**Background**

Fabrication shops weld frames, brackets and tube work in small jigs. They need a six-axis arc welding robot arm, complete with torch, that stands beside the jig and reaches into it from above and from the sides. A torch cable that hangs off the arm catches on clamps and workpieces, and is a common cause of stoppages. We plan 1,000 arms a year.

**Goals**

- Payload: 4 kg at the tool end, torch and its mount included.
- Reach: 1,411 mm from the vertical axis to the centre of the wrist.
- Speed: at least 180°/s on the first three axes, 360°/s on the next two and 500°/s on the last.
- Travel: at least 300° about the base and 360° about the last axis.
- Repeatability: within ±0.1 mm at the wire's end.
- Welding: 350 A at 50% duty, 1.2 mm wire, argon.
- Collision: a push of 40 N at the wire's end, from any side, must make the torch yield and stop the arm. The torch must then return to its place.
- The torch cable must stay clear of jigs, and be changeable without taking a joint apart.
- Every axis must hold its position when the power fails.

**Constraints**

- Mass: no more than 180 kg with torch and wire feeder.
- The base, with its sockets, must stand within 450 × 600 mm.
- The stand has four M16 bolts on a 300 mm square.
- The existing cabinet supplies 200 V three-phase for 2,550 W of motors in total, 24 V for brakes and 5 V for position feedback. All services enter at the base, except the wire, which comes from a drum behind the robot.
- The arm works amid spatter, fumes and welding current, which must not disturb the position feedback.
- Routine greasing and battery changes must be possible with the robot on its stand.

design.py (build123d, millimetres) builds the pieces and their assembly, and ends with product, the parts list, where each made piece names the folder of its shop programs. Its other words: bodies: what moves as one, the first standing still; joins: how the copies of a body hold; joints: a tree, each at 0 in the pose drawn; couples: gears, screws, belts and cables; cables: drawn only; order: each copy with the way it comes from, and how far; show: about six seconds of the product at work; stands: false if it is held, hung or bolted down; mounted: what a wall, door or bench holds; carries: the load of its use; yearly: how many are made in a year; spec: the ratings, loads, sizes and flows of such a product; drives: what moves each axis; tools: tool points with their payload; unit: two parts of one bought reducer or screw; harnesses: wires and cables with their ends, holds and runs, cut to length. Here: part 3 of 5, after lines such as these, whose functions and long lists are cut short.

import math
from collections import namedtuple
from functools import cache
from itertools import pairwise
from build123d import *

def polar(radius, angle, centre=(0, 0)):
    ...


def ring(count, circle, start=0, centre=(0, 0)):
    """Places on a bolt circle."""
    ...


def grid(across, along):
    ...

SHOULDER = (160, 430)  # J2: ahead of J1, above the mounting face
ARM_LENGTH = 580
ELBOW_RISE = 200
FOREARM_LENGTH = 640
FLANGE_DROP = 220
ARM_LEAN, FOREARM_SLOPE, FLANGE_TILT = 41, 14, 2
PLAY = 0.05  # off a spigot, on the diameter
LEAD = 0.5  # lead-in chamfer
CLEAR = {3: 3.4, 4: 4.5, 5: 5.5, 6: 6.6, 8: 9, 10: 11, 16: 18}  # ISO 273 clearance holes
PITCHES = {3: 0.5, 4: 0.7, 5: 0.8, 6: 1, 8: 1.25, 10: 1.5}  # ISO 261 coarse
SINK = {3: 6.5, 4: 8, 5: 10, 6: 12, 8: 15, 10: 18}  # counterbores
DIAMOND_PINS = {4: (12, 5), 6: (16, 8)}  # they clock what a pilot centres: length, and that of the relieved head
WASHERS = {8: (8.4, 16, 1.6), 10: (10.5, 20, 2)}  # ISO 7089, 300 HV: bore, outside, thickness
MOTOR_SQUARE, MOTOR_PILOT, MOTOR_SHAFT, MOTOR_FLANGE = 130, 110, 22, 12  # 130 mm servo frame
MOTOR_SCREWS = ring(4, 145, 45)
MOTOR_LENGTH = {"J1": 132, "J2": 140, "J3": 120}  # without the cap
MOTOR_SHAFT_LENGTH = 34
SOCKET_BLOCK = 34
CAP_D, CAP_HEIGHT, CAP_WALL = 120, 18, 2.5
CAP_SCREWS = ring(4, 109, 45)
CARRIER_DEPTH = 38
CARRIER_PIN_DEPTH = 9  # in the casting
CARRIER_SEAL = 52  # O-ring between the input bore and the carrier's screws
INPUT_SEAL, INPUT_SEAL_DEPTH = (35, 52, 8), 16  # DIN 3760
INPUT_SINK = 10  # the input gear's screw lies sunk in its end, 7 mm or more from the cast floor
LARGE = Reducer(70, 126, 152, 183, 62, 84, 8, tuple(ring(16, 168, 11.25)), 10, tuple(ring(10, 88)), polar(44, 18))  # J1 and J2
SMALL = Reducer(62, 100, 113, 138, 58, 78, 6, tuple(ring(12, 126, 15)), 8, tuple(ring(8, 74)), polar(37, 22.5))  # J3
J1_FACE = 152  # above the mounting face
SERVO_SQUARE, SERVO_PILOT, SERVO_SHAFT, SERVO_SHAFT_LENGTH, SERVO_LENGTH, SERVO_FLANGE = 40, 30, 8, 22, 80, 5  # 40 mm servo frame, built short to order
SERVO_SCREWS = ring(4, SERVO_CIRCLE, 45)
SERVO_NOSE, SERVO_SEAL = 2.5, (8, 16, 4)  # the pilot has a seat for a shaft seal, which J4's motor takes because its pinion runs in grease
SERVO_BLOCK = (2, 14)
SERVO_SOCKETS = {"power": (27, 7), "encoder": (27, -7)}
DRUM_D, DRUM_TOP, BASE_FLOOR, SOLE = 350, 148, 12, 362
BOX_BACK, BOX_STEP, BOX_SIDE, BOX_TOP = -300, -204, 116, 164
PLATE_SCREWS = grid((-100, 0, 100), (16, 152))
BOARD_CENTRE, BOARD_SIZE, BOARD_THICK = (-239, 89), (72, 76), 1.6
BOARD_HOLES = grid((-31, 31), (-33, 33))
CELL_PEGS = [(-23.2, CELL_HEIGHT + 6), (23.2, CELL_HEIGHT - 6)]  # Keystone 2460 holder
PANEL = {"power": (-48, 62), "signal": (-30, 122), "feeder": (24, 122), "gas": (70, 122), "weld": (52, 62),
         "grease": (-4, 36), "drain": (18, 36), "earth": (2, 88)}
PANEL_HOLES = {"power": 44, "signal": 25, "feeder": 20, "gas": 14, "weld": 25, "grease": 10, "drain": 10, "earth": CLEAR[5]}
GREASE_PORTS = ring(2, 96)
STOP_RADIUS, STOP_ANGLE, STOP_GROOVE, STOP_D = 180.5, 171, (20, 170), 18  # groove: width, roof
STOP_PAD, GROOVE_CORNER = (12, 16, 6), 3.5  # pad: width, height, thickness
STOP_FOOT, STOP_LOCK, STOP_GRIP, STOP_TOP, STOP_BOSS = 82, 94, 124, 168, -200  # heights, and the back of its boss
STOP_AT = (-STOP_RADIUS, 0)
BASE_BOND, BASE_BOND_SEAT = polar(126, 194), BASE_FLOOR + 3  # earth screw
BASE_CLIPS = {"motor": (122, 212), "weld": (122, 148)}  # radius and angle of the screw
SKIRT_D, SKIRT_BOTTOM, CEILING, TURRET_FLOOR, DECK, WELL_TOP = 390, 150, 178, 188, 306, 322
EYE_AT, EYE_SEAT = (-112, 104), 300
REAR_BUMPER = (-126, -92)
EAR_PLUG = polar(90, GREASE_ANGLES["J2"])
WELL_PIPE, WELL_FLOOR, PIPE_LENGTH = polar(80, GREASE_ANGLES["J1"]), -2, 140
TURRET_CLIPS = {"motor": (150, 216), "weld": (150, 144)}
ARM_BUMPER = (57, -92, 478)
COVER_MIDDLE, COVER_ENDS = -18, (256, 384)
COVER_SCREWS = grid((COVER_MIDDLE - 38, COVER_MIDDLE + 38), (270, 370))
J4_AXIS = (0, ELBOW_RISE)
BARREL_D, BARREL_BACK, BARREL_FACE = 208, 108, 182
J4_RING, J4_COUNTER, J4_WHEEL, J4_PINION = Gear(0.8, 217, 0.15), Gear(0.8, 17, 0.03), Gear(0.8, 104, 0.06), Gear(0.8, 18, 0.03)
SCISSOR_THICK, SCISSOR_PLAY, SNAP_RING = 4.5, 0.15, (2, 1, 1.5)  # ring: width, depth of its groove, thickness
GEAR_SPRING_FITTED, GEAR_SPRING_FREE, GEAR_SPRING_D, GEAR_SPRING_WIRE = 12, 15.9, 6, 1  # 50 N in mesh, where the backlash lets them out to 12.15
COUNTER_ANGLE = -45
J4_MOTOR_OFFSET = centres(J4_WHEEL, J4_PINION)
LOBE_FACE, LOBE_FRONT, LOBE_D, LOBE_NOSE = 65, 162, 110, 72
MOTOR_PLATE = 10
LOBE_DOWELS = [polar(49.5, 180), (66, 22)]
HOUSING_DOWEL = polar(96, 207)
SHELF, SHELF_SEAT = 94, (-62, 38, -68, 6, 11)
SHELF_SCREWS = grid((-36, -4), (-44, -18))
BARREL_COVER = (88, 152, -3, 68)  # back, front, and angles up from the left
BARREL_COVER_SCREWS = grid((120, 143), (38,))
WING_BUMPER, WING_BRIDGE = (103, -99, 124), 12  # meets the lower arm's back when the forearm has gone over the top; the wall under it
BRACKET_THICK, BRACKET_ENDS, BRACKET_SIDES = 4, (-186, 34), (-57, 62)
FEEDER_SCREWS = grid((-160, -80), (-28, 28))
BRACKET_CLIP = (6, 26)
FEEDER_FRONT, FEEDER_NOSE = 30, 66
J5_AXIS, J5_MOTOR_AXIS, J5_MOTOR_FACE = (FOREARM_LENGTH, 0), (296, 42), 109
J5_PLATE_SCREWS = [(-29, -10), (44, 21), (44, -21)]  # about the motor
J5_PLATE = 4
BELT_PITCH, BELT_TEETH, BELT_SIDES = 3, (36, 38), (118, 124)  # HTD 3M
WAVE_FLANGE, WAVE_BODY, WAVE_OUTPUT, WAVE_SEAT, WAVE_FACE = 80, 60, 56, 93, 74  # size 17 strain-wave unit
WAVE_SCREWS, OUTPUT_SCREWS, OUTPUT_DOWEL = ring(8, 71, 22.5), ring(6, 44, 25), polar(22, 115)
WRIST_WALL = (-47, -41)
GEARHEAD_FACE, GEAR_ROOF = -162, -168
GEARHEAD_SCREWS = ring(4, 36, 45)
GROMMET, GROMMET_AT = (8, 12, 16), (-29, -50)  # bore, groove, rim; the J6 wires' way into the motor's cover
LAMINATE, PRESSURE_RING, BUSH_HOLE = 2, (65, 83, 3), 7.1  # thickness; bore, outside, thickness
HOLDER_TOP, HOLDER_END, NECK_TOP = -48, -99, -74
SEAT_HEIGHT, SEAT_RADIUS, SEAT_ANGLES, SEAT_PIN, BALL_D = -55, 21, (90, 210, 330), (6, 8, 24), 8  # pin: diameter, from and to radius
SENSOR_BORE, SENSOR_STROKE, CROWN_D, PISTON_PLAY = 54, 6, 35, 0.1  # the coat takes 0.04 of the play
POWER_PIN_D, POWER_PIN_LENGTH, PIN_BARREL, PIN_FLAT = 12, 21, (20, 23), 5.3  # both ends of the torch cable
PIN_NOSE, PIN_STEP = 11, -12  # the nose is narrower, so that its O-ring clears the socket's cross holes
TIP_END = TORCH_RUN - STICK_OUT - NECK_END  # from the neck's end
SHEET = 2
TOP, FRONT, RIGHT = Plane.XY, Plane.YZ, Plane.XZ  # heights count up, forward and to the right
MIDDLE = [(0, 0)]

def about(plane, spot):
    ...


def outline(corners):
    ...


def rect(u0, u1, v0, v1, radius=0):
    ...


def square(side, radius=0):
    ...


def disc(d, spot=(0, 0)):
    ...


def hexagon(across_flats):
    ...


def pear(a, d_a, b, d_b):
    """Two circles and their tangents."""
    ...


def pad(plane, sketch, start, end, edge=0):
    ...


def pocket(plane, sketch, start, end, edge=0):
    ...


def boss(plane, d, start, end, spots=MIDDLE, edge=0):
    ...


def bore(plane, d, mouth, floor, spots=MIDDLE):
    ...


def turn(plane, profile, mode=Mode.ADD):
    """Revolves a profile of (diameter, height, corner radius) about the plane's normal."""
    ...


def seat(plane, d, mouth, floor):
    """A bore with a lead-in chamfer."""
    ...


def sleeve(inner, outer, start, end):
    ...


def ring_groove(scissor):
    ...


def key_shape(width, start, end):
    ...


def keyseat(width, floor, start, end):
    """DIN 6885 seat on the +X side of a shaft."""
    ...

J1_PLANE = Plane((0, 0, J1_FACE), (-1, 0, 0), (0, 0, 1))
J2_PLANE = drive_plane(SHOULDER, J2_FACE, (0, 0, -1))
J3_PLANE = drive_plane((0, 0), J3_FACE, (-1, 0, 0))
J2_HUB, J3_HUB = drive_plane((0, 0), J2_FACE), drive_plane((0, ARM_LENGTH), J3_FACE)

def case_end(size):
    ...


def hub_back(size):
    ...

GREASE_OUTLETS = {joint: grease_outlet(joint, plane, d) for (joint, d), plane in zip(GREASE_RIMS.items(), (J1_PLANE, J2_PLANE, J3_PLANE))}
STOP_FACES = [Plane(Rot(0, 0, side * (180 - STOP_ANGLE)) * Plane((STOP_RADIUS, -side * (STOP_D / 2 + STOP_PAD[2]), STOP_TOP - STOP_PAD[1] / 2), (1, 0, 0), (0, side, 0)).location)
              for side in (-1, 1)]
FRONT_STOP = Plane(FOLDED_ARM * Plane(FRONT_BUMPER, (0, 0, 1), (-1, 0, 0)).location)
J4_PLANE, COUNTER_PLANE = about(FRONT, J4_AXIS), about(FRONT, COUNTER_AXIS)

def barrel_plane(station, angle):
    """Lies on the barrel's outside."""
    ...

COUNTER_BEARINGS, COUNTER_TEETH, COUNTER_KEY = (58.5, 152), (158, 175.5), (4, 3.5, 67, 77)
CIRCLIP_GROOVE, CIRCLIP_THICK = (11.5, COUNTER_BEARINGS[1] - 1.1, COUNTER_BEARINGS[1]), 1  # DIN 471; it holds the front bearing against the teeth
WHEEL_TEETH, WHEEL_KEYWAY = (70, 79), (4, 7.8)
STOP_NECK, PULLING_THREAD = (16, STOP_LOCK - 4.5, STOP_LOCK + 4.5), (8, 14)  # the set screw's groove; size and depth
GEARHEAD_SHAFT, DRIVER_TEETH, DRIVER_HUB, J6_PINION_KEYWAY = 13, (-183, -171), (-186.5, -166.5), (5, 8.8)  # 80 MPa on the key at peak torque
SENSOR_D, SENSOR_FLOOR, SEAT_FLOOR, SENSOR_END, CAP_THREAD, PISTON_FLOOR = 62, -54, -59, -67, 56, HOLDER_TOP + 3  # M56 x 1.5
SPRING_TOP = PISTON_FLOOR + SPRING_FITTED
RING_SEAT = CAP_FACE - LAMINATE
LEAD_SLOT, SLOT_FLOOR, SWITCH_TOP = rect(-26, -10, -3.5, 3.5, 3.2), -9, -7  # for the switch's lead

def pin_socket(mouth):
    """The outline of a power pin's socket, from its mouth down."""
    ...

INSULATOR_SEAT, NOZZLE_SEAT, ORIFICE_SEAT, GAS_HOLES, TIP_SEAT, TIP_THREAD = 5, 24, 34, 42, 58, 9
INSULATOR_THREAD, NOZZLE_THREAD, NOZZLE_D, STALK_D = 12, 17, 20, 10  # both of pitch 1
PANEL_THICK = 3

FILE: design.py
def make_j5_motor_plate():
    with BuildPart() as plate:
        with BuildSketch():
            add(outline([(-33, -17, 3), (-20, -23, 3), (30, -23, 3), (35, -27, 3), (52, -27, 3), (52, 26, 3), (35, 26, 3), (30, 23, 3), (-22, 23, 3), (-22, 3, 3), (-33, -3, 3)]))
            Circle(SERVO_PILOT / 2 + 0.1, mode=Mode.SUBTRACT)
            with Locations(*SERVO_SCREWS):
                Circle(2, mode=Mode.SUBTRACT)
            with Locations(*J5_PLATE_SCREWS):
                SlotOverall(CLEAR[4] + 3, CLEAR[4], mode=Mode.SUBTRACT)  # to tension the belt
            with Locations(J5_PLATE_SCREWS[0]):
                Rectangle(10, CLEAR[4], align=(Align.MAX, Align.CENTER), mode=Mode.SUBTRACT)  # the rear tab is a fork, to stay off the forearm's rim
        extrude(amount=J5_PLATE)
    return plate.part


HAT_BRIM, HAT_CROWN, HAT_HEIGHT = 46, 27, 36  # half widths


def make_harness_cover():
    half = [(HAT_BRIM, 0), (HAT_BRIM, SHEET), (HAT_CROWN, SHEET, SHEET), (HAT_CROWN, HAT_HEIGHT, 2 * SHEET)]
    under = [(HAT_CROWN - SHEET, HAT_HEIGHT - SHEET, SHEET), (HAT_CROWN - SHEET, 0, 2 * SHEET)]
    section = under + half + [(-u, *rest) for u, *rest in reversed(under + half)]
    with BuildPart() as cover:
        pad(RIGHT, outline(section), -COVER_ENDS[0], -COVER_ENDS[1])
        bore(about(TOP, (-COVER_MIDDLE, 0)), CLEAR[4], 0, SHEET, COVER_SCREWS)
    return cover.part


BARREL_SHEET = 1.5


def make_barrel_cover():
    back, front, low, high = BARREL_COVER
    with BuildPart() as cover:
        with BuildSketch(Plane((0, *J4_AXIS), (1, 0, 0), (0, *polar(1, low + 90)))):
            add(rect(back, front, BARREL_D / 2, BARREL_D / 2 + BARREL_SHEET))
        revolve(axis=Axis((0, *J4_AXIS), (1, 0, 0)), revolution_arc=high - low)
        for spot in BARREL_COVER_SCREWS:
            bore(barrel_plane(*spot), CLEAR[4], 3, -1)
    return cover.part


BRACKET_DROP, BRACKET_LIP, BRACKET_TAIL = 24, (-150, -8), 50  # flanges: depth, the left one's ends, the rear one's left end


def make_feeder_bracket():
    (back, front), (right, left), t = BRACKET_ENDS, BRACKET_SIDES, BRACKET_THICK
    with BuildPart() as bracket:
        pad(RIGHT, outline([(front, 0), (front, t), (back, t, 2 * t), (back, -BRACKET_DROP), (back + t, -BRACKET_DROP), (back + t, 0, t)]), -right, -BRACKET_TAIL)
        pad(FRONT, outline([(0, 0), (0, t), (left, t, 2 * t), (left, -BRACKET_DROP), (left - t, -BRACKET_DROP), (left - t, 0, t)]), *BRACKET_LIP)
        bore(TOP, CLEAR[6], 0, t, SHELF_SCREWS + FEEDER_SCREWS)
        bore(TOP, 4, 0, t, [BRACKET_CLIP])
    return bracket.part


SPATTER_SHEET = (36, 44, 3)  # half width, height, corner


def make_spatter_sheet():
    half, height, corner = SPATTER_SHEET
    with BuildPart() as sheet:
        pad(TOP, rect(-half, half, 0, height, corner), 0, SHEET)
    return sheet.part


def make_battery_board():
    with BuildPart() as board:
        with BuildSketch():
            Rectangle(*BOARD_SIZE)
            with Locations(*BOARD_HOLES):
                Circle(1.6, mode=Mode.SUBTRACT)
            with Locations(*CELL_PEGS):
                Circle(1.3, mode=Mode.SUBTRACT)
        extrude(amount=BOARD_THICK)
    return board.part


SPACER_TUBE = (13, 16, WHEEL_TEETH[1], COUNTER_BEARINGS[1] - CIRCLIP_THICK - 0.3)  # has end float between the wheel and the circlip


def make_spacer_tube():
    with BuildPart() as tube:
        turn(TOP, sleeve(*SPACER_TUBE))
    return tube.part


# ---------------------------------------------------------------- bought standard parts

CAP_HEADS = {3: (5.5, 2.5), 4: (7, 3), 5: (8.5, 4), 6: (10, 5), 8: (13, 6), 10: (16, 8)}  # ISO 4762: head, key
BUTTON_HEADS = {3: (5.7, 1.65, 2), 4: (7.6, 2.2, 2.5), 5: (9.5, 2.75, 3), 6: (10.5, 3.3, 4)}  # ISO 7380: head, height, key


def turned(profile):
    with BuildPart() as piece:
        turn(TOP, profile)
    return piece.part


def shank(m, length):
    return [(0, -length), (0.8 * m, -length), (m, 0.1 * m - length), (m, 0)]


@cache
def make_cap_screw(m, length):
    head, key = CAP_HEADS[m]
    with BuildPart() as screw:
        turn(TOP, shank(m, length) + [(head, 0), (head, 0.9 * m), (head - 0.2 * m, m), (0, m)])
        pocket(TOP, hexagon(key), m, 0.45 * m)
    return screw.part


@cache
def make_button_screw(m, length):
    head, height, key = BUTTON_HEADS[m]
    with BuildPart() as screw:
        turn(TOP, shank(m, length) + [(head, 0), (head, 0.15 * height), (0.8 * head, 0.65 * height), (0.5 * head, height), (0, height)])
        pocket(TOP, hexagon(key), height, 0.3 * height)
    return screw.part


@cache
def make_set_screw(m, length):
    with BuildPart() as screw:
        turn(TOP, shank(m, length) + [(0, 0)])
        pocket(TOP, hexagon(m / 2), 0, -0.4 * length)
    return screw.part


def make_nut(m, across_flats, height):
    with BuildPart() as nut:
        pad(TOP, hexagon(across_flats), 0, height)
        bore(TOP, m, 0, height)
    return nut.part


def make_ring(inner, outer, width):
    return turned(sleeve(inner, outer, 0, width))


def make_dowel(d, length):
    return turned([(0, 0), (0.8 * d, 0), (d, 0.1 * d), (d, length - 0.1 * d), (0.8 * d, length), (0, length)])


def make_diamond_pin(d):
    """Its shank is pressed in; its head bears on two lands, and leaves room along X."""
    length, head = DIAMOND_PINS[d]
    with BuildPart() as pin:
        turn(TOP, [(0, 0), (0.8 * d, 0), (d + 0.02, 0.1 * d), (d + 0.02, length - head), (d - 0.01, length - head), (d - 0.01, length - 0.25 * d), (0.7 * d, length), (0, length)])
        for side in (-1, 1):
            relief = [(0.1 * d, -0.55 * d), (d, -0.55 * d), (d, 0.55 * d), (0.1 * d, 0.55 * d), (0.4 * d, 0)]
            pocket(TOP, outline((side * x, y) for x, y in relief), length - head, length)
    return pin.part


def make_ball(d):
    with BuildPart() as ball:
        Sphere(d / 2)
    return ball.part


def make_key(width, floor, start, end):
    with BuildPart() as key:
        pad(FRONT, key_shape(width, start, end), floor, floor + width)
    return key.part


def make_lip_seal(shaft, outer, width):
    return turned([(shaft + 2, 0), (outer + 0.2, 0), (outer + 0.2, width), (outer - 2.5, width), (outer - 2.5, 1.5), (shaft + 4, 1.5),
                   (shaft + 3, width - 1), (shaft + 1, width - 1), (shaft - 0.4, width - 2)])


def make_o_ring(inner, cord):
    with BuildPart() as seal:
        Torus((inner + cord) / 2, cord / 2)
    return seal.part


def make_race(inner, outer, width, which):
    """One ring of a bearing; the inner one carries the row of balls or rollers."""
    low, high = inner + 0.32 * (outer - inner), outer - 0.32 * (outer - inner)
    track = high + 0.1 * (outer - inner)
    if which == "inner":
        return turned([(inner, 0), (low, 0), (low, 0.3 * width), (track, 0.3 * width), (track, 0.7 * width), (low, 0.7 * width), (low, width), (inner, width)])
    a, b = 0.3 * width - 0.03, 0.7 * width + 0.03
    return turned([(outer, 0), (high, 0), (high, a), (track + 0.06, a), (track + 0.06, b), (high, b), (high, width), (outer, width)])


def make_bumper(d, height, m, stud):
    return turned(shank(m, stud) + [(d, 0), (d - 1, height, 2), (0, height)])


def make_stop_pad():
    width, height, thickness = STOP_PAD
    with BuildPart() as piece:
        pad(TOP, rect(-width / 2, width / 2, -height / 2, height / 2, 1), 0, thickness)
    return piece.part


def make_circlip():
    d = CIRCLIP_GROOVE[0]
    eyes = [polar(d / 2 + 1.7, angle) for angle in (-18, 18)]
    with BuildPart() as piece:
        boss(TOP, d + 3.6, 0, CIRCLIP_THICK)
        boss(TOP, 3.2, 0, CIRCLIP_THICK, eyes)
        bore(TOP, d, 0, CIRCLIP_THICK)
        bore(TOP, 1.7, 0, CIRCLIP_THICK, eyes)
        pocket(TOP, rect(0, d, -0.5, 0.5), 0, CIRCLIP_THICK)
    return piece.part


def make_grommet():
    (hole, groove, rim), (back, front) = GROMMET, WRIST_WALL
    barb = [(groove - 0.6, back - 3), (groove + 1.6, back - 0.5), (groove + 1.6, back)]
    return turned([(hole, back - 3, 0.8), *barb, (groove, back), (groove, front), (rim, front), (rim, front + 2, 1.5), (hole, front + 2, 0.8)])


def make_snap_ring(scissor):
    d, start, end = ring_groove(scissor)
    with BuildPart() as piece:
        turn(TOP, sleeve(d, d + 2 * SNAP_RING[0] + 2 * SNAP_RING[1], start, end))
        pocket(TOP, rect(-d, 0, -2, 2), start, end)
    return piece.part


def make_grease_pipe():
    return turned([(6, -8), (8, -8), (10, -7), (10, 0), (13, 0), (13, PIPE_LENGTH), (8, PIPE_LENGTH), (8, PIPE_LENGTH - 12), (6, PIPE_LENGTH - 12)])

def make_eye_bolt():
    with BuildPart() as eye:
        turn(TOP, shank(10, 17) + [(25, 0), (25, 3), (14, 9), (0, 9)])
        with Locations(Location((0, 0, 23.5), (90, 0, 0))):
            Torus(17.5, 5)
    return eye.part


Clip = namedtuple("Clip", "d m tab")
MAIN_CLIP, ARM_CLIP, BRANCH_CLIP, WRIST_BUNDLE_CLIP, J6_CLIP = Clip(23, 5, 3), Clip(16, 5, 3), Clip(14, 4, 2), Clip(9, 4, 2), Clip(7, 4, 2)
SPACER = 36  # lifts the welding harness over the motor harness


def clip_centre(clip):
    return (clip.d / 2 + clip.m + 2, clip.d / 2 + clip.tab - 1)


def make_clip(clip):
    half = 1.5 * clip.m
    with BuildPart() as piece:
        boss(RIGHT, clip.d + 2 * (clip.tab - 1) - 0.2, -half, half, [clip_centre(clip)])
        pad(TOP, rect(-clip.m - 1, clip_centre(clip)[0], -half, half, (3, 0, 0, 3)), 0, clip.tab)
        bore(RIGHT, clip.d, -half, half, [clip_centre(clip)])
        bore(TOP, CLEAR[clip.m], 0, clip.tab)
    return piece.part


def make_clip_spacer():
    with BuildPart() as spacer:
        turn(TOP, shank(5, 12) + [(0, 0)])
        pad(TOP, hexagon(8), 0, SPACER)
        bore(TOP, 5, SPACER, SPACER - 12)
    return spacer.part


def make_cable_tie(d):
    with BuildPart() as tie:
        turn(TOP, sleeve(d, d + 2.4, -2.4, 2.4))
        pad(TOP, rect(d / 2 + 0.5, d / 2 + 5, -3, 3, 0.8), -3.5, 3.5)
    return tie.part


ELBOW_OUTLET = (11, 0, 9)


def make_grease_elbow():
    with BuildPart() as elbow:
        turn(TOP, shank(10, 8) + [(0, 0)])
        pad(TOP, square(12, 1), 0, 15)
        boss(FRONT, 10, 0, ELBOW_OUTLET[0], [ELBOW_OUTLET[1:]])
        bore(TOP, 4, -8, ELBOW_OUTLET[2] + 3)
        bore(FRONT, 3, ELBOW_OUTLET[0], 0, [ELBOW_OUTLET[1:]])
    return elbow.part


SOCKET_TAIL = 26


def make_panel_socket(d):
    return turned([(0, SOCKET_TAIL), (d - 4, SOCKET_TAIL), (d - 4, 12), (d, 12), (d, 0), (d + 9, 0), (d + 9, -4), (d, -4), (d, -20), (d - 5, -20), (d - 5, -6), (0, -6)])


def make_panel_nut(d):
    return make_nut(d, d + 6, 5)


def pulley_d(count):
    return count * BELT_PITCH / math.pi - 0.76


PulleyHub = namedtuple("PulleyHub", "hole d start end")
PULLEY_HUBS = [PulleyHub(SERVO_SHAFT, 24, BELT_SIDES[1] + 1.5, 133.5), PulleyHub(24, 40, 107.5, BELT_SIDES[0] - 1.5)]  # slit, and drawn shut by an M3 screw
HUB_SEAT = 4


def hub_screw(hub):
    return hub.hole / 2 + 3, (hub.start + hub.end) / 2


def make_pulley(count, hub):
    d, near, far = pulley_d(count), BELT_SIDES[0] - 0.5, BELT_SIDES[1] + 0.5
    root = hub.start if hub.start > far else hub.end - 0.6
    with BuildPart() as pulley:
        boss(TOP, d, near, far)
        bore(TOP, 1.8, near, far, ring(count, d - 0.6))
        boss(TOP, d + 4, near - 1, near)
        boss(TOP, d + 4, far, far + 1)
        boss(TOP, hub.d, hub.start, hub.end)
        bore(TOP, hub.hole, 100, 140)
        pocket(TOP, rect(0, hub.d, -0.5, 0.5), hub.start, hub.end)
        pocket(TOP, rect(0, hub.d, -hub.d, hub.d), root, root + 0.6)
        bore(RIGHT, 6, hub.d, HUB_SEAT, [hub_screw(hub)])
        bore(RIGHT, CLEAR[3], HUB_SEAT, 0, [hub_screw(hub)])
        bore(RIGHT, 3, 0, -hub.d, [hub_screw(hub)])
    return pulley.part


def make_belt():
    small, large = map(pulley_d, BELT_TEETH)
    with BuildPart() as belt:
        pad(RIGHT, pear(J5_AXIS, large + 2.6, J5_MOTOR_AXIS, small + 2.6), *BELT_SIDES)
        pocket(RIGHT, pear(J5_AXIS, large, J5_MOTOR_AXIS, small), *BELT_SIDES)
    return belt.part


def make_contact_tip():
    return turned([(1.3, TIP_SEAT - 7), (6, TIP_SEAT - 7), (6, TIP_SEAT), (7.5, TIP_SEAT), (7.5, 76), (4.5, TIP_END), (1.3, TIP_END)])


def make_gas_orifice():
    with BuildPart() as orifice:
        turn(TOP, [(10.6, ORIFICE_SEAT), (15.8, ORIFICE_SEAT), (15.8, ORIFICE_SEAT + 3), (12.4, ORIFICE_SEAT + 3), (12.4, 48), (10.6, 48)])
        bore(FRONT, 2.5, -7, 7, [(0, GAS_HOLES)])
    return orifice.part


INSULATOR_BOND = [(NOZZLE_D, INSULATOR_SEAT + 2), (17, INSULATOR_SEAT + 2), (17, NOZZLE_SEAT - 3), (15, NOZZLE_SEAT - 0.5),
                  (14.6, ORIFICE_SEAT)]  # where its liner is moulded into its shell


def make_nozzle_insulator():
    return turned(INSULATOR_BOND + [(STALK_D + 0.2, ORIFICE_SEAT), (STALK_D + 0.2, NOZZLE_SEAT), (INSULATOR_THREAD, NOZZLE_SEAT), (INSULATOR_THREAD, INSULATOR_SEAT),
                                    (NOZZLE_D, INSULATOR_SEAT)])


def make_insulator_shell():
    return turned(INSULATOR_BOND + [(NOZZLE_THREAD, ORIFICE_SEAT), (NOZZLE_THREAD, NOZZLE_SEAT), (NOZZLE_D, NOZZLE_SEAT)])


def make_insulating_bush():
    return make_ring(5.2, BUSH_HOLE - 0.1, -RING_SEAT - 0.5)


PIN_SEAL = (8.6, -17.5, -15.5)  # groove for an O-ring 8.5 x 1.5


def make_power_pin():
    (barrel, height), d, nose, screw = PIN_BARREL, POWER_PIN_D - 0.03, PIN_NOSE - PLAY, SEAT_HEIGHT - HOLDER_TOP
    with BuildPart() as pin:
        turn(TOP, [(5.5, -POWER_PIN_LENGTH), (nose - 2, -POWER_PIN_LENGTH), (nose, 1 - POWER_PIN_LENGTH), (nose, PIN_STEP), (d, PIN_STEP + LEAD), (d, 0),
                   (barrel, 0), (barrel, height), (5.5, height)])
        turn(TOP, sleeve(PIN_SEAL[0], barrel, *PIN_SEAL[1:]), Mode.SUBTRACT)
        pocket(RIGHT, rect(-d, d, screw - 3.5, screw + 3.5), PIN_FLAT, d)
    return pin.part


# ---------------------------------------------------------------- bought motors and reducers

MOTOR_KEY = (6, 7.5, -31, -9)


def motor_section(side, corner, screws, notch):
    with BuildSketch() as section:
        add(square(side, corner))
        for spot in screws:
            add(pear(spot, notch, (spot[0] * 1.5, spot[1] * 1.5), notch * 2.6), mode=Mode.SUBTRACT)
    return section.face()


def make_motor_frame(length):
    with BuildPart() as frame:
        pad(TOP, square(MOTOR_SQUARE, 14), 0, MOTOR_FLANGE)
        pad(TOP, motor_section(MOTOR_SQUARE - 2, 14, MOTOR_SCREWS, 22), MOTOR_FLANGE, length - 20)
        pad(TOP, motor_section(MOTOR_SQUARE, 14, MOTOR_SCREWS, 20), length - 20, length)
        boss(TOP, MOTOR_PILOT - PLAY, -4, 0)
        pad(TOP, rect(60, 90, -25, 26, 5), length - SOCKET_BLOCK, length - 2, (0, 4))
        turn(TOP, [(0, -4), (25.1, -4), (25.1, 14), (112, 14), (112, length - 12), (17.1, length - 12), (17.1, length), (0, length)], Mode.SUBTRACT)
        bore(TOP, CLEAR[8], 0, MOTOR_FLANGE, MOTOR_SCREWS)
        bore(TOP, 3, length, length - 8, CAP_SCREWS)
    return frame.part


def make_motor_stator(length):
    return turned([(76, 15), (104, 15, 4), (104, 24), (112, 24), (112, length - 52), (104, length - 52), (104, length - 43, 4), (76, length - 43), (70, length - 52), (70, 24)])


def make_motor_rotor(length):
    with BuildPart() as rotor:
        turn(TOP, [(0, -MOTOR_SHAFT_LENGTH), (MOTOR_SHAFT - 1, -MOTOR_SHAFT_LENGTH), (MOTOR_SHAFT, LEAD - MOTOR_SHAFT_LENGTH), (MOTOR_SHAFT, -5), (25, -5), (25, 14.1), (32, 14.1),
                   (32, 24), (68.6, 24), (68.6, length - 52), (24, length - 52), (24, length - 12.1), (17, length - 12.1), (17, length + 8), (0, length + 8)])
        keyseat(*MOTOR_KEY)
        bore(TOP, 6, -MOTOR_SHAFT_LENGTH, -MOTOR_SHAFT_LENGTH + 18)
    return rotor.part


def make_motor_brake(length):
    return turned([(24.4, length - 38), (90, length - 38), (90, length - 34), (104, length - 34), (104, length - 12), (36, length - 12), (36, length - 34), (24.4, length - 34)])


def make_motor_encoder(length):
    return turned([(17.2, length), (60, length), (60, length + 13, 2), (0, length + 13), (0, length + 9), (17.2, length + 9)])


def o_ring_bores(size):
    """In the carrier's face and in the case's end."""
    return CARRIER_SEAL, size.pilot - 9


def bearing_places(size):
    return -CARRIER_DEPTH - 22, -CARRIER_DEPTH - size.length + 12


def make_reducer_case(size, tapped):
    start, end, (first, second), seal = -CARRIER_DEPTH - 4, case_end(size), bearing_places(size), o_ring_bores(size)[1]
    with BuildPart() as case:
        turn(TOP, [(size.carrier + 1, start), (size.pilot - PLAY, start), (size.pilot - PLAY, -size.near), (size.flange, -size.near), (size.flange, -size.far),
                   (size.pilot - PLAY, -size.far), (size.pilot - PLAY, end), (23, end), (23, end + 2), (size.carrier + 1, end + 2),
                   (size.carrier + 1, second), (size.carrier + 6, second),
                   (size.carrier + 6, second + 12), (size.carrier - 6, second + 12), (size.carrier - 6, first), (size.carrier + 6, first),
                   (size.carrier + 6, first + 12), (size.carrier + 1, first + 12)])
        turn(TOP, sleeve(seal - 1, seal + 7, end, end + 2.3), Mode.SUBTRACT)
        bore(TOP, size.case_m if tapped else CLEAR[size.case_m], -size.near, -size.far, size.case_screws)
    return case.part


def make_reducer_carrier(size):
    end, (first, second), seal = case_end(size) + 2.5, bearing_places(size), o_ring_bores(size)[0]
    with BuildPart() as carrier:
        turn(TOP, [(37, -CARRIER_DEPTH), (size.carrier - PLAY, -CARRIER_DEPTH), (size.carrier - PLAY, first + 12.05), (size.carrier - 10.1, first + 12.05),
                   (size.carrier - 10.1, second - 0.05), (size.carrier - PLAY, second - 0.05), (size.carrier - PLAY, end), (23, end), (23, -48), (37, -48)])
        turn(TOP, sleeve(seal - 1, seal + 7, -CARRIER_DEPTH, -CARRIER_DEPTH - 2.4), Mode.SUBTRACT)
        bore(TOP, size.carrier_m, -CARRIER_DEPTH, -CARRIER_DEPTH - 21, size.carrier_screws)
        bore(TOP, 6, -CARRIER_DEPTH, -CARRIER_DEPTH - 8, [size.dowel])
    return carrier.part


def make_main_bearing(size):
    return make_ring(size.carrier - 10, size.carrier + 6, 12)


def make_input_gear(size):
    end = case_end(size)
    with BuildPart() as gear:
        turn(TOP, [(MOTOR_SHAFT, -5), (INPUT_SEAL[0], -5), (INPUT_SEAL[0], -40), (30, -45), (17, -45), (17, end + 14), (22, end + 14), (22, end), (11, end),
                   (11, end + INPUT_SINK), (CLEAR[6], end + INPUT_SINK), (CLEAR[6], -MOTOR_SHAFT_LENGTH), (MOTOR_SHAFT, -MOTOR_SHAFT_LENGTH)])
        pocket(TOP, rect(0, 13.8, -3, 3), -5, -MOTOR_SHAFT_LENGTH)
    return gear.part


def servo_section():
    return motor_section(SERVO_SQUARE, 4, SERVO_SCREWS, 8.4)


def make_servo_stator():
    with BuildPart() as stator:
        pad(TOP, square(SERVO_SQUARE, 4), 0, SERVO_FLANGE)
        pad(TOP, servo_section(), SERVO_FLANGE, 46)
        boss(TOP, SERVO_PILOT - PLAY, -SERVO_NOSE, 0)
        seat(TOP, SERVO_SEAL[1], -SERVO_NOSE, SERVO_SEAL[2] - SERVO_NOSE)
        pad(TOP, outline([(18, -10), (22, -14, 1), (34, -14, 3), (34, 14, 3), (22, 14, 1), (18, 10)]), *SERVO_BLOCK)
        for spot, d in zip(SERVO_SOCKETS.values(), (10, 8)):
            turn(about(TOP, spot), sleeve(d - 3, d, SERVO_BLOCK[1] - d, SERVO_BLOCK[1]), Mode.SUBTRACT)
        bore(TOP, SERVO_SHAFT + 0.1, -3, 6)
        bore(TOP, 21, 6, 46)
        bore(TOP, CLEAR[4], 0, SERVO_FLANGE, SERVO_SCREWS)
    return stator.part


def make_servo_brake():
    with BuildPart() as brake:
        pad(TOP, servo_section(), 46, 66)
        bore(TOP, SERVO_SHAFT + 0.1, 46, 66)
    return brake.part


def make_servo_encoder():
    with BuildPart() as encoder:
        pad(TOP, servo_section(), 66, SERVO_LENGTH)
        bore(TOP, SERVO_SHAFT + 0.2, 66, 74)
    return encoder.part


SHAFT_FLAT = 3.5


def make_servo_rotor():
    with BuildPart() as rotor:
        boss(TOP, SERVO_SHAFT - 0.01, -SERVO_SHAFT_LENGTH, 73)
        boss(TOP, 20, 6.1, 45.9)
        pocket(TOP, rect(SHAFT_FLAT, 6, -4, 4), -SERVO_SHAFT_LENGTH, -3)
    return rotor.part


# The first sun is bonded on the motor's shaft, so there is no coupling: 11 mm of output bearings, 9 of second stage, and the first stage round the shaft's end.
GEARHEAD_LENGTH, GEARHEAD_STAGES, GEARHEAD_KEY = 40, (8, 17, 27), (5, 3.5, -23.5, -5.5)
GEARHEAD_END, GEARHEAD_SHOULDER = DRIVER_HUB[0] + 0.2 - GEARHEAD_FACE, DRIVER_HUB[1] - GEARHEAD_FACE


def make_gearhead_case():
    with BuildPart() as case:
        boss(TOP, 42, 0, GEARHEAD_LENGTH - 10)
        pad(TOP, square(SERVO_SQUARE, 4), GEARHEAD_LENGTH - 10, GEARHEAD_LENGTH)
        boss(TOP, 26 - PLAY, -3, 0)
        bore(TOP, 17.1, -3, GEARHEAD_STAGES[0])
        bore(TOP, SERVO_PILOT, GEARHEAD_STAGES[0], GEARHEAD_LENGTH)
        turn(TOP, sleeve(14.1, SERVO_PILOT, GEARHEAD_STAGES[1] + 0.1, GEARHEAD_STAGES[2]))
        bore(TOP, 3, 0, 8, GEARHEAD_SCREWS)
        bore(TOP, 4, GEARHEAD_LENGTH, GEARHEAD_LENGTH - 9, SERVO_SCREWS)
    return case.part


def make_gearhead_carrier():
    start, end = GEARHEAD_STAGES[0] + 0.1, GEARHEAD_STAGES[1]
    with BuildPart() as carrier:
        turn(TOP, [(0, GEARHEAD_END), (GEARHEAD_SHAFT + 0.02, GEARHEAD_END), (GEARHEAD_SHAFT + 0.02, GEARHEAD_SHOULDER), (17, GEARHEAD_SHOULDER),
                   (17, start), (29, start), (29, end), (0, end)])
        keyseat(*GEARHEAD_KEY)
        bore(TOP, 4, GEARHEAD_END, GEARHEAD_END + 11)
    return carrier.part


def make_gearhead_sun():
    with BuildPart() as sun:
        boss(TOP, 14, GEARHEAD_STAGES[1] + 0.1, GEARHEAD_LENGTH - 3)
        pocket(TOP, (disc(SERVO_SHAFT) & rect(-5, SHAFT_FLAT, -5, 5)).face(), GEARHEAD_LENGTH - SERVO_SHAFT_LENGTH, GEARHEAD_LENGTH)
    return sun.part


def make_circular_spline():
    with BuildPart() as case:
        turn(TOP, [(57, 81), (WAVE_FLANGE - PLAY, 81), (WAVE_FLANGE - PLAY, WAVE_SEAT), (WAVE_BODY, WAVE_SEAT), (WAVE_BODY, 105), (24.1, 105), (24.1, 101),
                   (49.5, 101), (49.5, 91), (57, 91), (57, 88), (62, 88), (62, 83), (57, 83)])
        bore(TOP, CLEAR[3], 81, WAVE_SEAT, WAVE_SCREWS)
        bore(TOP, SINK[3], 81, 84, WAVE_SCREWS)
    return case.part


def make_flexspline():
    with BuildPart() as output:
        turn(TOP, [(16.6, WAVE_FACE), (WAVE_OUTPUT - PLAY, WAVE_FACE), (WAVE_OUTPUT - PLAY, 82.95), (51.9, 82.95), (51.9, 88.05), (WAVE_OUTPUT, 88.05), (WAVE_OUTPUT, 90),
                   (49, 90), (49, 100), (47, 100), (47, 90), (24.1, 90), (24.1, 78), (16.6, 78)])
        bore(TOP, 4, WAVE_FACE, WAVE_FACE + 10, OUTPUT_SCREWS)
        bore(TOP, 4, WAVE_FACE, WAVE_FACE + 6, [OUTPUT_DOWEL])
    return output.part


def make_wave_generator():
    return turned([(17, 78.1), (24, 78.1), (24, 93), (46.6, 93), (46.6, 99.5), (30, 99.5), (30, 100.9), (24, 100.9), (24, 125), (17, 125)])


# ---------------------------------------------------------------- bought wire feeder

FEEDER_FOOT, FEEDER_SIDES = SHELF + BRACKET_THICK, (-42, 40)
FEEDER_MOTOR, FEEDER_WINDOW, FEEDER_INLET = (-8, 264), Pos(-140, 182) * Rot(0, 0, 28), -226
WINDOW_FACE, WINDOW_SCREWS, KNOB_AT = -62, ring(2, 88, -17, (-140, 182)), (-132, 126)
FEED_ROLLS = grid((-152, -127), (ELBOW_RISE - 10, ELBOW_RISE + 10))
FEEDER_PORTS = {"gas": (-6, 232), "control": (-27, 234), "sensor": (24, 222)}
FEEDER_STUDS = grid((4,), range(160, 215, 18))
TERMINAL_ROOM, TERMINAL_TOP, TERMINAL_SCREWS = (-20, 24, 151, 223), 59, grid((-14,), (160, 206))
FEEDER_SOCKET = FEEDER_NOSE - PIN_BARREL[1]
FEEDER_PIN_SCREW = (FEEDER_SOCKET + SEAT_HEIGHT - HOLDER_TOP, ELBOW_RISE)


def make_feeder_body():
    with BuildPart() as body:
        pad(RIGHT, outline([(-176, FEEDER_FOOT, 5), (-62, FEEDER_FOOT, 5), (-46, 142, 10), (FEEDER_FRONT, 150, 8), (FEEDER_FRONT, 262, 8), (-76, 266, 20),
                            (-140, 238, 20), (-204, 214, 16), (-198, 132, 16)]), *FEEDER_SIDES, 4)
        turn(J4_PLANE, [(0, FEEDER_INLET), (22, FEEDER_INLET), (26, -195), (26, 20), (30, 20), (28, FEEDER_NOSE), (0, FEEDER_NOSE)])
        pad(RIGHT, outline([(-118, 238, 3), (-60, 258, 3), (-46, 214, 3), (-84, 182, 3)]), FEEDER_SIDES[0], -54, (0, 2))  # pressure arm
        turn(about(RIGHT, FEEDER_MOTOR), [(0, -66), (56, -66, 3), (58, -58), (82, -58, 6), (82, 44, 4), (0, 44)])
        boss(RIGHT, 8, FEEDER_SIDES[1], FEEDER_SIDES[1] + 14, FEEDER_STUDS)
        bore(TOP, 6, FEEDER_FOOT, FEEDER_FOOT + 15, FEEDER_SCREWS)
        bore(RIGHT, 4, FEEDER_SIDES[0], FEEDER_SIDES[0] + 12, WINDOW_SCREWS + [KNOB_AT])
        bore(RIGHT, 4, FEEDER_SIDES[1], FEEDER_SIDES[1] - 10, TERMINAL_SCREWS)
        bore(J4_PLANE, PIN_BARREL[0] + 3, FEEDER_NOSE, FEEDER_SOCKET)
        socket = pin_socket(FEEDER_SOCKET)
        turn(J4_PLANE, [(0, FEEDER_SOCKET), *socket, (0, socket[-1][1])], Mode.SUBTRACT)
        bore(RIGHT, 6, 0, 16, [FEEDER_PIN_SCREW])
    return body.part


def make_terminal_cover():
    back, front, low, high = TERMINAL_ROOM
    with BuildPart() as cover:
        pad(RIGHT, rect(back - 2, front + 2, low - 2, high + 2, 4), FEEDER_SIDES[1], TERMINAL_TOP, (0, 2))
        pocket(RIGHT, rect(*TERMINAL_ROOM, 2), FEEDER_SIDES[1], TERMINAL_TOP - 2)
        for x, z in FEEDER_STUDS:
            pocket(RIGHT, rect(front - 3, front + 3, z - 5, z + 5), FEEDER_SIDES[1], FEEDER_SIDES[1] + 11)
        bore(RIGHT, 83, FEEDER_SIDES[1], FEEDER_SIDES[1] + 4.5, [FEEDER_MOTOR])
        boss(RIGHT, 9, FEEDER_SIDES[1], TERMINAL_TOP - 2, TERMINAL_SCREWS)
        bore(RIGHT, CLEAR[4], FEEDER_SIDES[1], TERMINAL_TOP, TERMINAL_SCREWS)
    return cover.part


def make_feeder_window():
    with BuildPart() as window:
        pad(RIGHT, FEEDER_WINDOW * square(84, 10), FEEDER_SIDES[0], WINDOW_FACE, (0, 4))
        pocket(RIGHT, FEEDER_WINDOW * square(80, 8), FEEDER_SIDES[0], -60, (0, 2))
        boss(RIGHT, 8, FEEDER_SIDES[0] - 2, -60, WINDOW_SCREWS)
        bore(RIGHT, CLEAR[4], FEEDER_SIDES[0], WINDOW_FACE, WINDOW_SCREWS)
    return window.part


def make_feed_rolls():
    with BuildPart() as rolls:
        pad(TOP, FEEDER_WINDOW * square(76, 8), FEEDER_SIDES[0], FEEDER_SIDES[0] - 2)
        for spot in FEED_ROLLS:
            turn(Plane((*spot, FEEDER_SIDES[0]), z_dir=(0, 0, -1)), [(0, 0), (19, 0), (19, 6), (17.6, 7), (19, 8), (19, 12), (8, 12), (8, 15), (0, 15)])
        bore(TOP, CLEAR[4], FEEDER_SIDES[0], WINDOW_FACE, WINDOW_SCREWS)
    return rolls.part


def make_pressure_knob():
    return turned(shank(4, 8) + [(14, 0), (14, 22, 3), (0, 22)])


def make_sensor_switch():
    plunger = PISTON_FLOOR + 1
    nose = plunger + SENSOR_STROKE + 1
    return turned([(0, plunger), (2, plunger), (2, nose), (3.8, nose), (3.8, SPRING_TOP - 2), (5, SPRING_TOP - 2), (5, SWITCH_TOP), (0, SWITCH_TOP)])


# ---------------------------------------------------------------- where each copy sits, in the order of assembly

BASE = Rot(0, 0, 180)
ARM = BASE * Pos(SHOULDER[0], 0, SHOULDER[1]) * Rot(0, -ARM_LEAN, 0)
ELBOW_BEND, WRIST_BEND = ARM_LEAN - FOREARM_SLOPE, FOREARM_SLOPE - FLANGE_TILT
ELBOW = ARM * Pos(0, 0, ARM_LENGTH) * Rot(0, ELBOW_BEND, 0)
FOREARM = ELBOW * Pos(0, 0, ELBOW_RISE)
WRIST = FOREARM * Pos(FOREARM_LENGTH, 0, 0) * Rot(0, WRIST_BEND, 0)
FLANGE = WRIST * Pos(0, 0, -FLANGE_DROP)

CREAM, BLUE, BLACK, BLACK_PLASTIC, RUBBER = "#f1e6d6 paint", "#3f86c0 paint", "#2c2d31 paint", "#232428 plastic", "black rubber"
PIECES, PLACES, JOINS, ORDER = {}, {}, [], []
BODIES = {"base": []}
FLIP = Rot(180, 0, 0)
UP, DOWN = (0, 0, 1), (0, 0, -1)
LOCK_WASHER, LUG, WELD_LUG = 0.6, 0.8, 2  # thicknesses
# Screws that join metal and the flange nut are set with thread locker, which is not listed as a join


def point(place, x=0, y=0, z=0):
    return [round(v, 3) for v in (place * Pos(x, y, z)).position]


def way(place, x=0, y=0, z=1):
    return [round(v, 6) for v in ((place * Pos(x, y, z)).position - place.position).normalized()]


def on(frame, plane):
    return frame * plane.location


def spots_on(place, spots, height=0, turn_by=Location()):
    return [place * Pos(*spot, height) * turn_by for spot in spots]


def thread(male, d, start, end, spots=MIDDLE, pitch=None, plane=TOP):
    pitch = pitch or PITCHES[d]
    return [{"male": male, "d": d, "pitch": pitch, "from": point(plane.location, *spot, start), "to": point(plane.location, *spot, end)} for spot in spots]


def enter(name, entry, body, places):
    """Lists copies of a piece on a body, and gives their names."""
    PIECES[name] = entry
    places = places if isinstance(places, list) else [places]
    known = PLACES.setdefault(name, [])
    names = [f"{name}-{len(known) + k + 1}" for k in range(len(places))]
    known.extend(places)
    BODIES.setdefault(body, []).extend(names)
    return names


def made(name, material, finish, body, places, **more):
    return enter(name, {"folder": name.lower().replace(" ", "_"), "material": material, "finish": finish, **more}, body, places)


def bought(name, kind, body, places, **more):
    return enter(name, {"bought": kind, **more}, body, places)


def put(names, place=None, side=UP, travel=60):
    return {"put": names} if place is None else {"put": names, "from": way(place, *side), "travel": travel}


def group(name, steps, place, side=UP, travel=120):
    return [{"group": name, "steps": steps}, put(["@" + name], place, side, travel)]


def screws(m, length, body, places, kind="Cap"):
    """A step that drives screws along their own axis."""
    standard = {"Cap": "ISO4762", "Button": "ISO7380", "Set": "ISO4026"}[kind]
    names = bought(f"{kind} screw M{m}x{length}", f"{standard} M{m}x{length}", body, places, finish="zinc steel" if kind == "Button" else "blackened steel")
    return put(names, places[0], UP, length + 3)


def dowels(d, length, body, places, host, side=UP):
    names = bought(f"Dowel {d}x{length}", f"ISO2338 {d}x{length}", body, places)
    JOINS.extend([name, host, "press"] for name in names)  # m6 in H7, both drawn at nominal size
    return put(names, places[0], side, length)


def diamond_pin(d, body, place, spot, floor, host, turn_by=Location()):
    """Presses a pin down to its hole's floor, with its lands across the line to the pilot."""
    place = place * Pos(*spot, floor) * Rot(0, 0, math.degrees(math.atan2(spot[1], spot[0]))) * turn_by
    length = DIAMOND_PINS[d][0]
    names = bought(f"Diamond pin {d}x{length}", f"straight diamond locating pin {d}x{length}, shank p6, head g6, 60 HRC", body, place, material="tool steel O1", finish="steel")
    JOINS.append([names[0], host, "press"])
    return put(names, place, UP, length)


def carrier_pin(size, body, place, host):
    return diamond_pin(6, body, place, size.dowel, CARRIER_PIN_DEPTH - CARRIER_DEPTH, host, FLIP)


def lip_seal(size, body, place, host, side=UP):
    text = "x".join(map(str, size))
    names = bought(f"Lip seal {text}", f"rotary shaft seal {text} NBR", body, place, finish=RUBBER, material="rubber NBR")
    JOINS.append([names[0], host, "press"])
    return put(names, place, side, 30)


def key(size, body, place):
    text = f"{size[0]}x{size[0]}x{size[3] - size[2]:g}"
    return put(bought(f"Key {text}", f"parallel key DIN 6885 A {text}", body, place, material="steel C45", finish="steel"), place, (1, 0, 0), 12)


def o_ring(inner, body, place, cord=3):
    return bought(f"O-ring {inner}x{cord}", f"ORING {inner}x{cord}", body, place, material="rubber NBR", finish=RUBBER)


def bearing(name, kind, inner_body, outer_body, place):
    return bought(name + " inner ring", kind, inner_body, place, finish="steel") + bought(name + " outer ring", kind, outer_body, place, finish="steel")


MAIN_RATIO = {"J1": 121, "J2": 141, "J3": 126}
MAIN_MOTORS = {"J1": (750, 6500), "J2": (1000, 7200), "J3": (500, 5700)}  # watts, grams


def reducer(joint, size, carrier_body, carrier_place, case_body, case_place):
    """The steps that make a reducer ready on the bench."""
    kind = f"two-stage cycloidal reducer {size.flange} mm, ratio {MAIN_RATIO[joint]}, {600 if size is LARGE else 245} N m, with angular-contact main bearings ({joint})"
    grams, steel = 8900 if size is LARGE else 4300, {"finish": "steel", "material": "alloy steel 42CrMo4"}
    case_threads = [] if joint == "J1" else thread(False, size.case_m, -size.far, -size.near, size.case_screws)
    case = bought(f"{joint} reducer case", kind, case_body, case_place, grams=0.38 * grams, threads=case_threads, **steel)
    carrier = bought(f"{joint} reducer carrier", kind, carrier_body, carrier_place, grams=0.55 * grams,
                     threads=thread(False, size.carrier_m, -CARRIER_DEPTH, -CARRIER_DEPTH - 21, size.carrier_screws), **steel)
    races = bought(f"{joint} main bearing", kind, case_body, [case_place * Pos(0, 0, z) for z in bearing_places(size)], grams=0.035 * grams, **steel)
    bought(f"{joint} input gear", kind, f"{joint} rotor", carrier_place, grams=290, **steel)
    near, far = o_ring_bores(size)
    return [put(case + carrier + races),
            put(o_ring(near, carrier_body, carrier_place * Pos(0, 0, -CARRIER_DEPTH - 0.9)), carrier_place, UP, 10),
            put(o_ring(far, case_body, case_place * Pos(0, 0, case_end(size) + 0.8)), case_place, DOWN, 10)]


def main_motor(joint, size, body, place, host):
    """Bolts the carrier to its casting, then fits the seal and the motor with its input gear."""
    (watts, grams), length, rotor = MAIN_MOTORS[joint], MOTOR_LENGTH[joint], f"{joint} rotor"
    kind = f"AC servo motor 200 V {watts} W at 2000 rpm, wound for 5000 rpm, 130 mm flange, with 24 V brake and 17-bit absolute encoder"
    unit = (bought(f"{joint} motor frame", kind, body, place, finish=BLACK, grams=0.28 * grams, threads=thread(False, 3, length, length - 8, CAP_SCREWS))
            + bought(f"{joint} motor stator", kind, body, place, finish="copper", grams=0.34 * grams)
            + bought(f"{joint} motor rotor", kind, rotor, place, finish="steel", grams=0.22 * grams,
                     threads=thread(False, 6, -MOTOR_SHAFT_LENGTH, 18 - MOTOR_SHAFT_LENGTH))
            + bought(f"{joint} motor brake", kind, body, place, finish="zinc steel", grams=0.15 * grams)
            + bought(f"{joint} motor encoder", kind, body, place, finish="dark grey plastic", grams=0.01 * grams))
    bench = [put(unit),
             put(made("Motor cap", "PC-ABS V0", BLACK_PLASTIC, body, place * Pos(0, 0, length)), place, UP, 25),
             screws(3, 8, body, spots_on(place, CAP_SCREWS, length + CAP_WALL), "Button"),
             key(MOTOR_KEY, rotor, place),
             put([f"{joint} input gear-1"], place, DOWN, 40),
             screws(6, 70 if size is LARGE else 60, rotor, spots_on(place, MIDDLE, case_end(size) + INPUT_SINK, FLIP))]
    m = size.carrier_m
    return [put(bought(f"Hardened washer M{m}", f"ISO7089 M{m}", body, spots_on(place, size.carrier_screws, -20), finish="blackened steel"), place, UP, 25),
            screws(m, 35, body, spots_on(place, size.carrier_screws, WASHERS[m][2] - 20)),
            lip_seal(INPUT_SEAL, body, place * Pos(0, 0, INPUT_SEAL[2] - INPUT_SEAL_DEPTH) * FLIP, host, DOWN),
            *group(f"{joint} motor", bench, place, UP, 290),
            screws(8, 25, body, spots_on(place, MOTOR_SCREWS, MOTOR_FLANGE))]


def servo(body, rotor, place):
    kind = "AC servo motor 200 V 100 W at 3000 rpm, wound for 6000 rpm, 40 mm flange, with seal seat, 24 V brake and 17-bit absolute encoder"
    return put(bought("Wrist motor stator", kind, body, place, finish="#77787a paint", grams=300) + bought("Wrist motor rotor", kind, rotor, place, finish="steel", grams=115)
               + bought("Wrist motor brake", kind, body, place, finish="#77787a paint", grams=170)
               + bought("Wrist motor encoder", kind, body, place, finish=BLACK_PLASTIC, grams=35))


def plugs(m, length, body, places, host, kind="Set"):
    """Grease plugs, set with thread sealant."""
    step = screws(m, length, body, places, kind)
    JOINS.extend([name, host, "glue"] for name in step["put"])
    return step


def stud_bumper(body, place):
    return put(bought("Bumper", "urethane bumper 28x16 with M6 stud", body, place, threads=thread(True, 6, 0, -10), **URETHANE), place, UP, 20)


URETHANE = {"finish": "#b5651d rubber", "material": "TPU"}
CAST = ("aluminium A356", CREAM)  # the foundry heat-treats them to T6
GEAR_STEEL = ("case-hardening steel 16MnCr5", "steel")
SHAFT_STEEL = ("alloy steel 42CrMo4", "blackened steel")

# J1
J1, J2 = on(BASE, J1_PLANE), on(BASE, J2_PLANE)
GREASE_ELBOWS = [BASE * Pos(*spot, J1_FACE + hub_back(LARGE)) * Rot(0, 0, angle) * FLIP for spot, angle in zip(GREASE_PORTS, (160, 180))]
ORDER += [put(made("Base", "cast iron", BLUE, "base", BASE)),
          put(bought("Grease elbow", "grease elbow, M10 taper, for 6 mm tube", "base", GREASE_ELBOWS, finish="brass", threads=thread(True, 10, 0, -8)), BASE, DOWN, 12),
          put(made("J1 stop pin", *SHAFT_STEEL, "base", BASE * Pos(*STOP_AT)), BASE, UP, 70),
          screws(8, 12, "base", spots_on(on(BASE, FRONT), [(0, STOP_LOCK)], -STOP_RADIUS - STOP_NECK[0] / 2 - 12, FLIP), "Set"),
          *group("J1 reducer", reducer("J1", LARGE, "turret", J1, "base", J1), J1),
          screws(8, 35, "base", spots_on(J1, LARGE.case_screws, -LARGE.near))]

# harness clips: each place is the screw's, with the eye toward its +X
HOLDS = {}


def clip(hold, size, body, place, screwed=True):
    names = bought(f"Cable clip {size.d:g}", f"rubber-lined cable clip DIN 3016, {size.d:g} mm", body, place, finish="zinc steel")
    across, up = clip_centre(size)
    HOLDS[hold] = {"by": names[0], "at": point(place, across, 0, up), "along": way(place, 0, 1, 0)}
    steps = [put(names, place, UP, 10)]
    if screwed:
        steps.append(screws(size.m, {4: 8, 5: 12}[size.m], body, [place * Pos(0, 0, size.tab)]))
        HOLDS[hold]["after"] = steps[-1]["put"][0]
    return steps


def clip_pair(hold, body, place):
    """The motor harness on the casting, and the welding harness above it."""
    steps = clip("motor " + hold, ARM_CLIP, body, place, False)
    post = bought("Clip spacer", f"hexagon spacer M5x{SPACER} male-female", body, place * Pos(0, 0, ARM_CLIP.tab), finish="zinc steel",
                  threads=thread(True, 5, 0, -12) + thread(False, 5, SPACER, SPACER - 12))
    HOLDS["motor " + hold]["after"] = post[0]
    return steps + [put(post, place, UP, 30)] + clip("weld " + hold, MAIN_CLIP, body, place * Pos(0, 0, ARM_CLIP.tab + SPACER))


def loop_clips(hold, body, table, height, flip):
    steps = []
    for name, (radius, angle) in table.items():
        steps += clip(f"{name} {hold}", MAIN_CLIP, body, BASE * Pos(*polar(radius, angle), height) * Rot(0, 0, angle + 180 * (radius > 140)) * flip)
    return steps


PANEL_PLACE = on(BASE, FRONT) * Pos(0, 0, BOX_BACK - PANEL_THICK)
SOCKETS = {"power": "40-pin circular panel socket, 250 V 13 A", "signal": "M23 19-pin panel socket", "feeder": "M17 10-pin panel socket, 160 V 8 A",
           "gas": "bulkhead gas fitting for 6 mm hose", "weld": "insulated welding panel socket 400 A",
           "grease": "bulkhead grease nipple for 6 mm tube", "drain": "bulkhead grease relief valve for 6 mm tube"}
panel = [put(made("Connector plate", "steel DC01", BLUE, "base", PANEL_PLACE))]
for name, kind in SOCKETS.items():
    place, d = PANEL_PLACE * Pos(*PANEL[name]), PANEL_HOLES[name]
    panel += [put(bought(f"{name.title()} socket", kind, "base", place, finish=BLACK_PLASTIC if name == "weld" else "nickel", grams=4 * d - 15, threads=thread(True, d, 0, 12, pitch=1)), place, DOWN),
              put(bought(f"{name.title()} socket nut", f"panel nut M{d}x1", "base", place * Pos(0, 0, PANEL_THICK), finish="nickel", threads=thread(False, d, 0, 5, pitch=1)), place)]
EARTH = PANEL_PLACE * Pos(*PANEL["earth"])
EARTH_LUG = PANEL_THICK + LOCK_WASHER + 4.7  # between two nuts


def toothed_washer(body, place):
    return put(bought("Toothed washer", "toothed lock washer DIN 6798 A 5.3", body, place, finish="zinc steel"), place, UP, 20)


def earth_screw(body, place):
    return [toothed_washer(body, place), screws(5, 10, body, [place * Pos(0, 0, LOCK_WASHER + LUG)])]


BOND_PLACES = {"base": BASE * Pos(*BASE_BOND, BASE_BOND_SEAT)}
panel += [screws(5, 16, "base", [EARTH * FLIP]), toothed_washer("base", EARTH * Pos(0, 0, PANEL_THICK)),
          *(put(bought("Earth nut", "ISO4032 M5", "base", EARTH * Pos(0, 0, height)), EARTH) for height in (PANEL_THICK + LOCK_WASHER, EARTH_LUG + LUG))]
# The harnesses are wired to the connector plate on the bench, fed through the box into the open drum and clipped to its floor. Their upper clips
# are closed while the turret hangs over it; their tails leave its side and follow the arm as it is built.
BENCH_STEP = panel[-1]["put"][0]
ORDER += [*group("connector plate", panel, PANEL_PLACE, DOWN, 60),
          screws(4, 10, "base", spots_on(PANEL_PLACE, PLATE_SCREWS, 0, FLIP), "Button"),
          *earth_screw("base", BOND_PLACES["base"]),
          *loop_clips("base", "base", BASE_CLIPS, BASE_FLOOR, Location())]

ORDER += [*group("turret", [
              put(made("Turret", *CAST, "turret", BASE)),
              *(carrier_pin(LARGE, "turret", place, "Turret-1") for place in (J1, J2)),
              *(plugs(10, 8, "turret", [on(BASE, GREASE_OUTLETS[joint])], "Turret-1") for joint in ("J1", "J2")),
              put(bought("J1 bumper", "urethane pad 12x16x6, 90 Shore A", "turret", [on(BASE, face) for face in STOP_FACES], **URETHANE), BASE, DOWN, 25),
              *loop_clips("ceiling", "turret", TURRET_CLIPS, CEILING, FLIP)], BASE),
          put(bought("Grease pipe", "grease pipe M10 taper x 140, with an M8 mouth", "turret", J1 * Pos(*WELL_PIPE, WELL_FLOOR), finish="zinc steel", material="mild steel S235",
                     threads=thread(True, 10, 0, -8) + thread(False, 8, PIPE_LENGTH, PIPE_LENGTH - 12)), J1, UP, 180),
          plugs(8, 8, "turret", spots_on(J1, [WELL_PIPE], WELL_FLOOR + PIPE_LENGTH), "Grease pipe-1"),
          *main_motor("J1", LARGE, "turret", J1, "Turret-1")]
JOINS += [["J1 bumper-1", "Turret-1", "glue"], ["J1 bumper-2", "Turret-1", "glue"]]

# J2
J2_CASE = on(ARM, J2_HUB)
ORDER += [*group("J2 reducer", reducer("J2", LARGE, "turret", J2, "lower arm", J2_CASE), J2, DOWN),
          *main_motor("J2", LARGE, "turret", J2, "Turret-1"),
          put(made("Lower arm", *CAST, "lower arm", ARM), J2, DOWN, 90),
          screws(8, 45, "lower arm", spots_on(J2_CASE, LARGE.case_screws, hub_back(LARGE) + 5, FLIP)),
          plugs(10, 8, "lower arm", spots_on(J2_CASE, MIDDLE, hub_back(LARGE), FLIP), "Lower arm-1")]
for body, place in (("turret", BASE * Pos(*REAR_BUMPER, DECK)), ("turret", on(BASE, FRONT_STOP)), ("lower arm", on(ARM, FRONT) * Pos(*ARM_BUMPER[1:], ARM_BUMPER[0]))):
    ORDER.append(stud_bumper(body, place))
ORDER += [put(bought("Eye bolt", "lifting eye bolt DIN 580 M10", "turret", BASE * Pos(*EYE_AT, EYE_SEAT) * Rot(0, 0, -20), finish=CREAM, threads=thread(True, 10, 0, -17)), BASE),
          plugs(6, 10, "turret", spots_on(J2, [EAR_PLUG]), "Turret-1")]

# J3
J3, J3_CASE = on(ELBOW, J3_PLANE), on(ARM, J3_HUB)
J4, COUNTER = on(ELBOW, J4_PLANE), on(ELBOW, COUNTER_PLANE)
ORDER += [*group("J3 reducer", reducer("J3", SMALL, "elbow", J3, "lower arm", J3_CASE), J3),
          screws(6, 40, "lower arm", spots_on(J3_CASE, SMALL.case_screws, hub_back(SMALL) + 5, FLIP)),
          plugs(10, 8, "lower arm", spots_on(J3_CASE, MIDDLE, hub_back(SMALL), FLIP), "Lower arm-1"),
          *group("elbow housing", [
              put(made("Elbow housing", *CAST, "elbow", ELBOW)),
              carrier_pin(SMALL, "elbow", J3, "Elbow housing-1"),
              diamond_pin(4, "elbow", J4, HOUSING_DOWEL, BARREL_FACE - 8, "Elbow housing-1"),
              dowels(4, 12, "elbow", spots_on(COUNTER, LOBE_DOWELS, LOBE_FACE - 5), "Elbow housing-1", DOWN)], J3, UP, 60),
          plugs(10, 8, "elbow", [on(ELBOW, GREASE_OUTLETS["J3"])], "Elbow housing-1"),
          stud_bumper("elbow", on(ELBOW, FRONT) * Pos(*WING_BUMPER[1:], WING_BUMPER[0]) * FLIP),
          *main_motor("J3", SMALL, "elbow", J3, "Elbow housing-1")]

# J4
SMALL_BEARING = "thin-section ball bearing 6901-2RS, 12x24x6"
J4_MOTOR = COUNTER * Pos(J4_MOTOR_OFFSET, 0, LOBE_FACE - MOTOR_PLATE) * Rot(0, 0, -90) * FLIP


def follower(place, gear, toward, mate, mate_turn):
    """Turns a gear so that it meshes with a mate that lies that way and has a tooth at mate_turn."""
    step = 360 / mate.teeth
    past = (toward + 180 - mate_turn) % step
    return place * Rot(0, 0, toward + (180 + past * mate.teeth) / gear.teeth)


def scissor_gear(joint, scissor, body, place):
    """Lays the springs into the main gear, and the scissor gear on them."""
    springs = [place * Pos(x, y, scissor.face) * Rot(0, 0, math.degrees(math.atan2(y, x))) * Pos(0, GEAR_SPRING_FITTED / 2, 0) * Rot(90, 0, 0) for x, y in scissor.springs]
    return [put(made("Gear spring", "spring steel", "blackened steel", body, springs), place, UP, 25),
            put(made(f"{joint} scissor gear", *GEAR_STEEL, body, place), place),
            put(bought(f"Snap ring {scissor.hub}", f"flat-wire snap ring for a {scissor.hub} mm shaft", body, place, material="spring steel", finish="blackened steel",
                       flexible=True), place)]


def wheel_error(place):
    """How far the wheel on a countershaft so turned is out of mesh with the motor's pinion."""
    off = (follower(COUNTER, J4_WHEEL, 0, J4_PINION, -90).inverse() * place).orientation.Z
    return abs(math.remainder(off, 360 / J4_WHEEL.teeth))


# The countershaft meets the ring gear with that tooth which also brings its keyed wheel into mesh.
COUNTER_TURNED = min((follower(COUNTER, J4_COUNTER, COUNTER_ANGLE + 180, J4_RING, 0) * Rot(0, 0, tooth * 360 / J4_COUNTER.teeth)
                      for tooth in range(J4_COUNTER.teeth)), key=wheel_error)
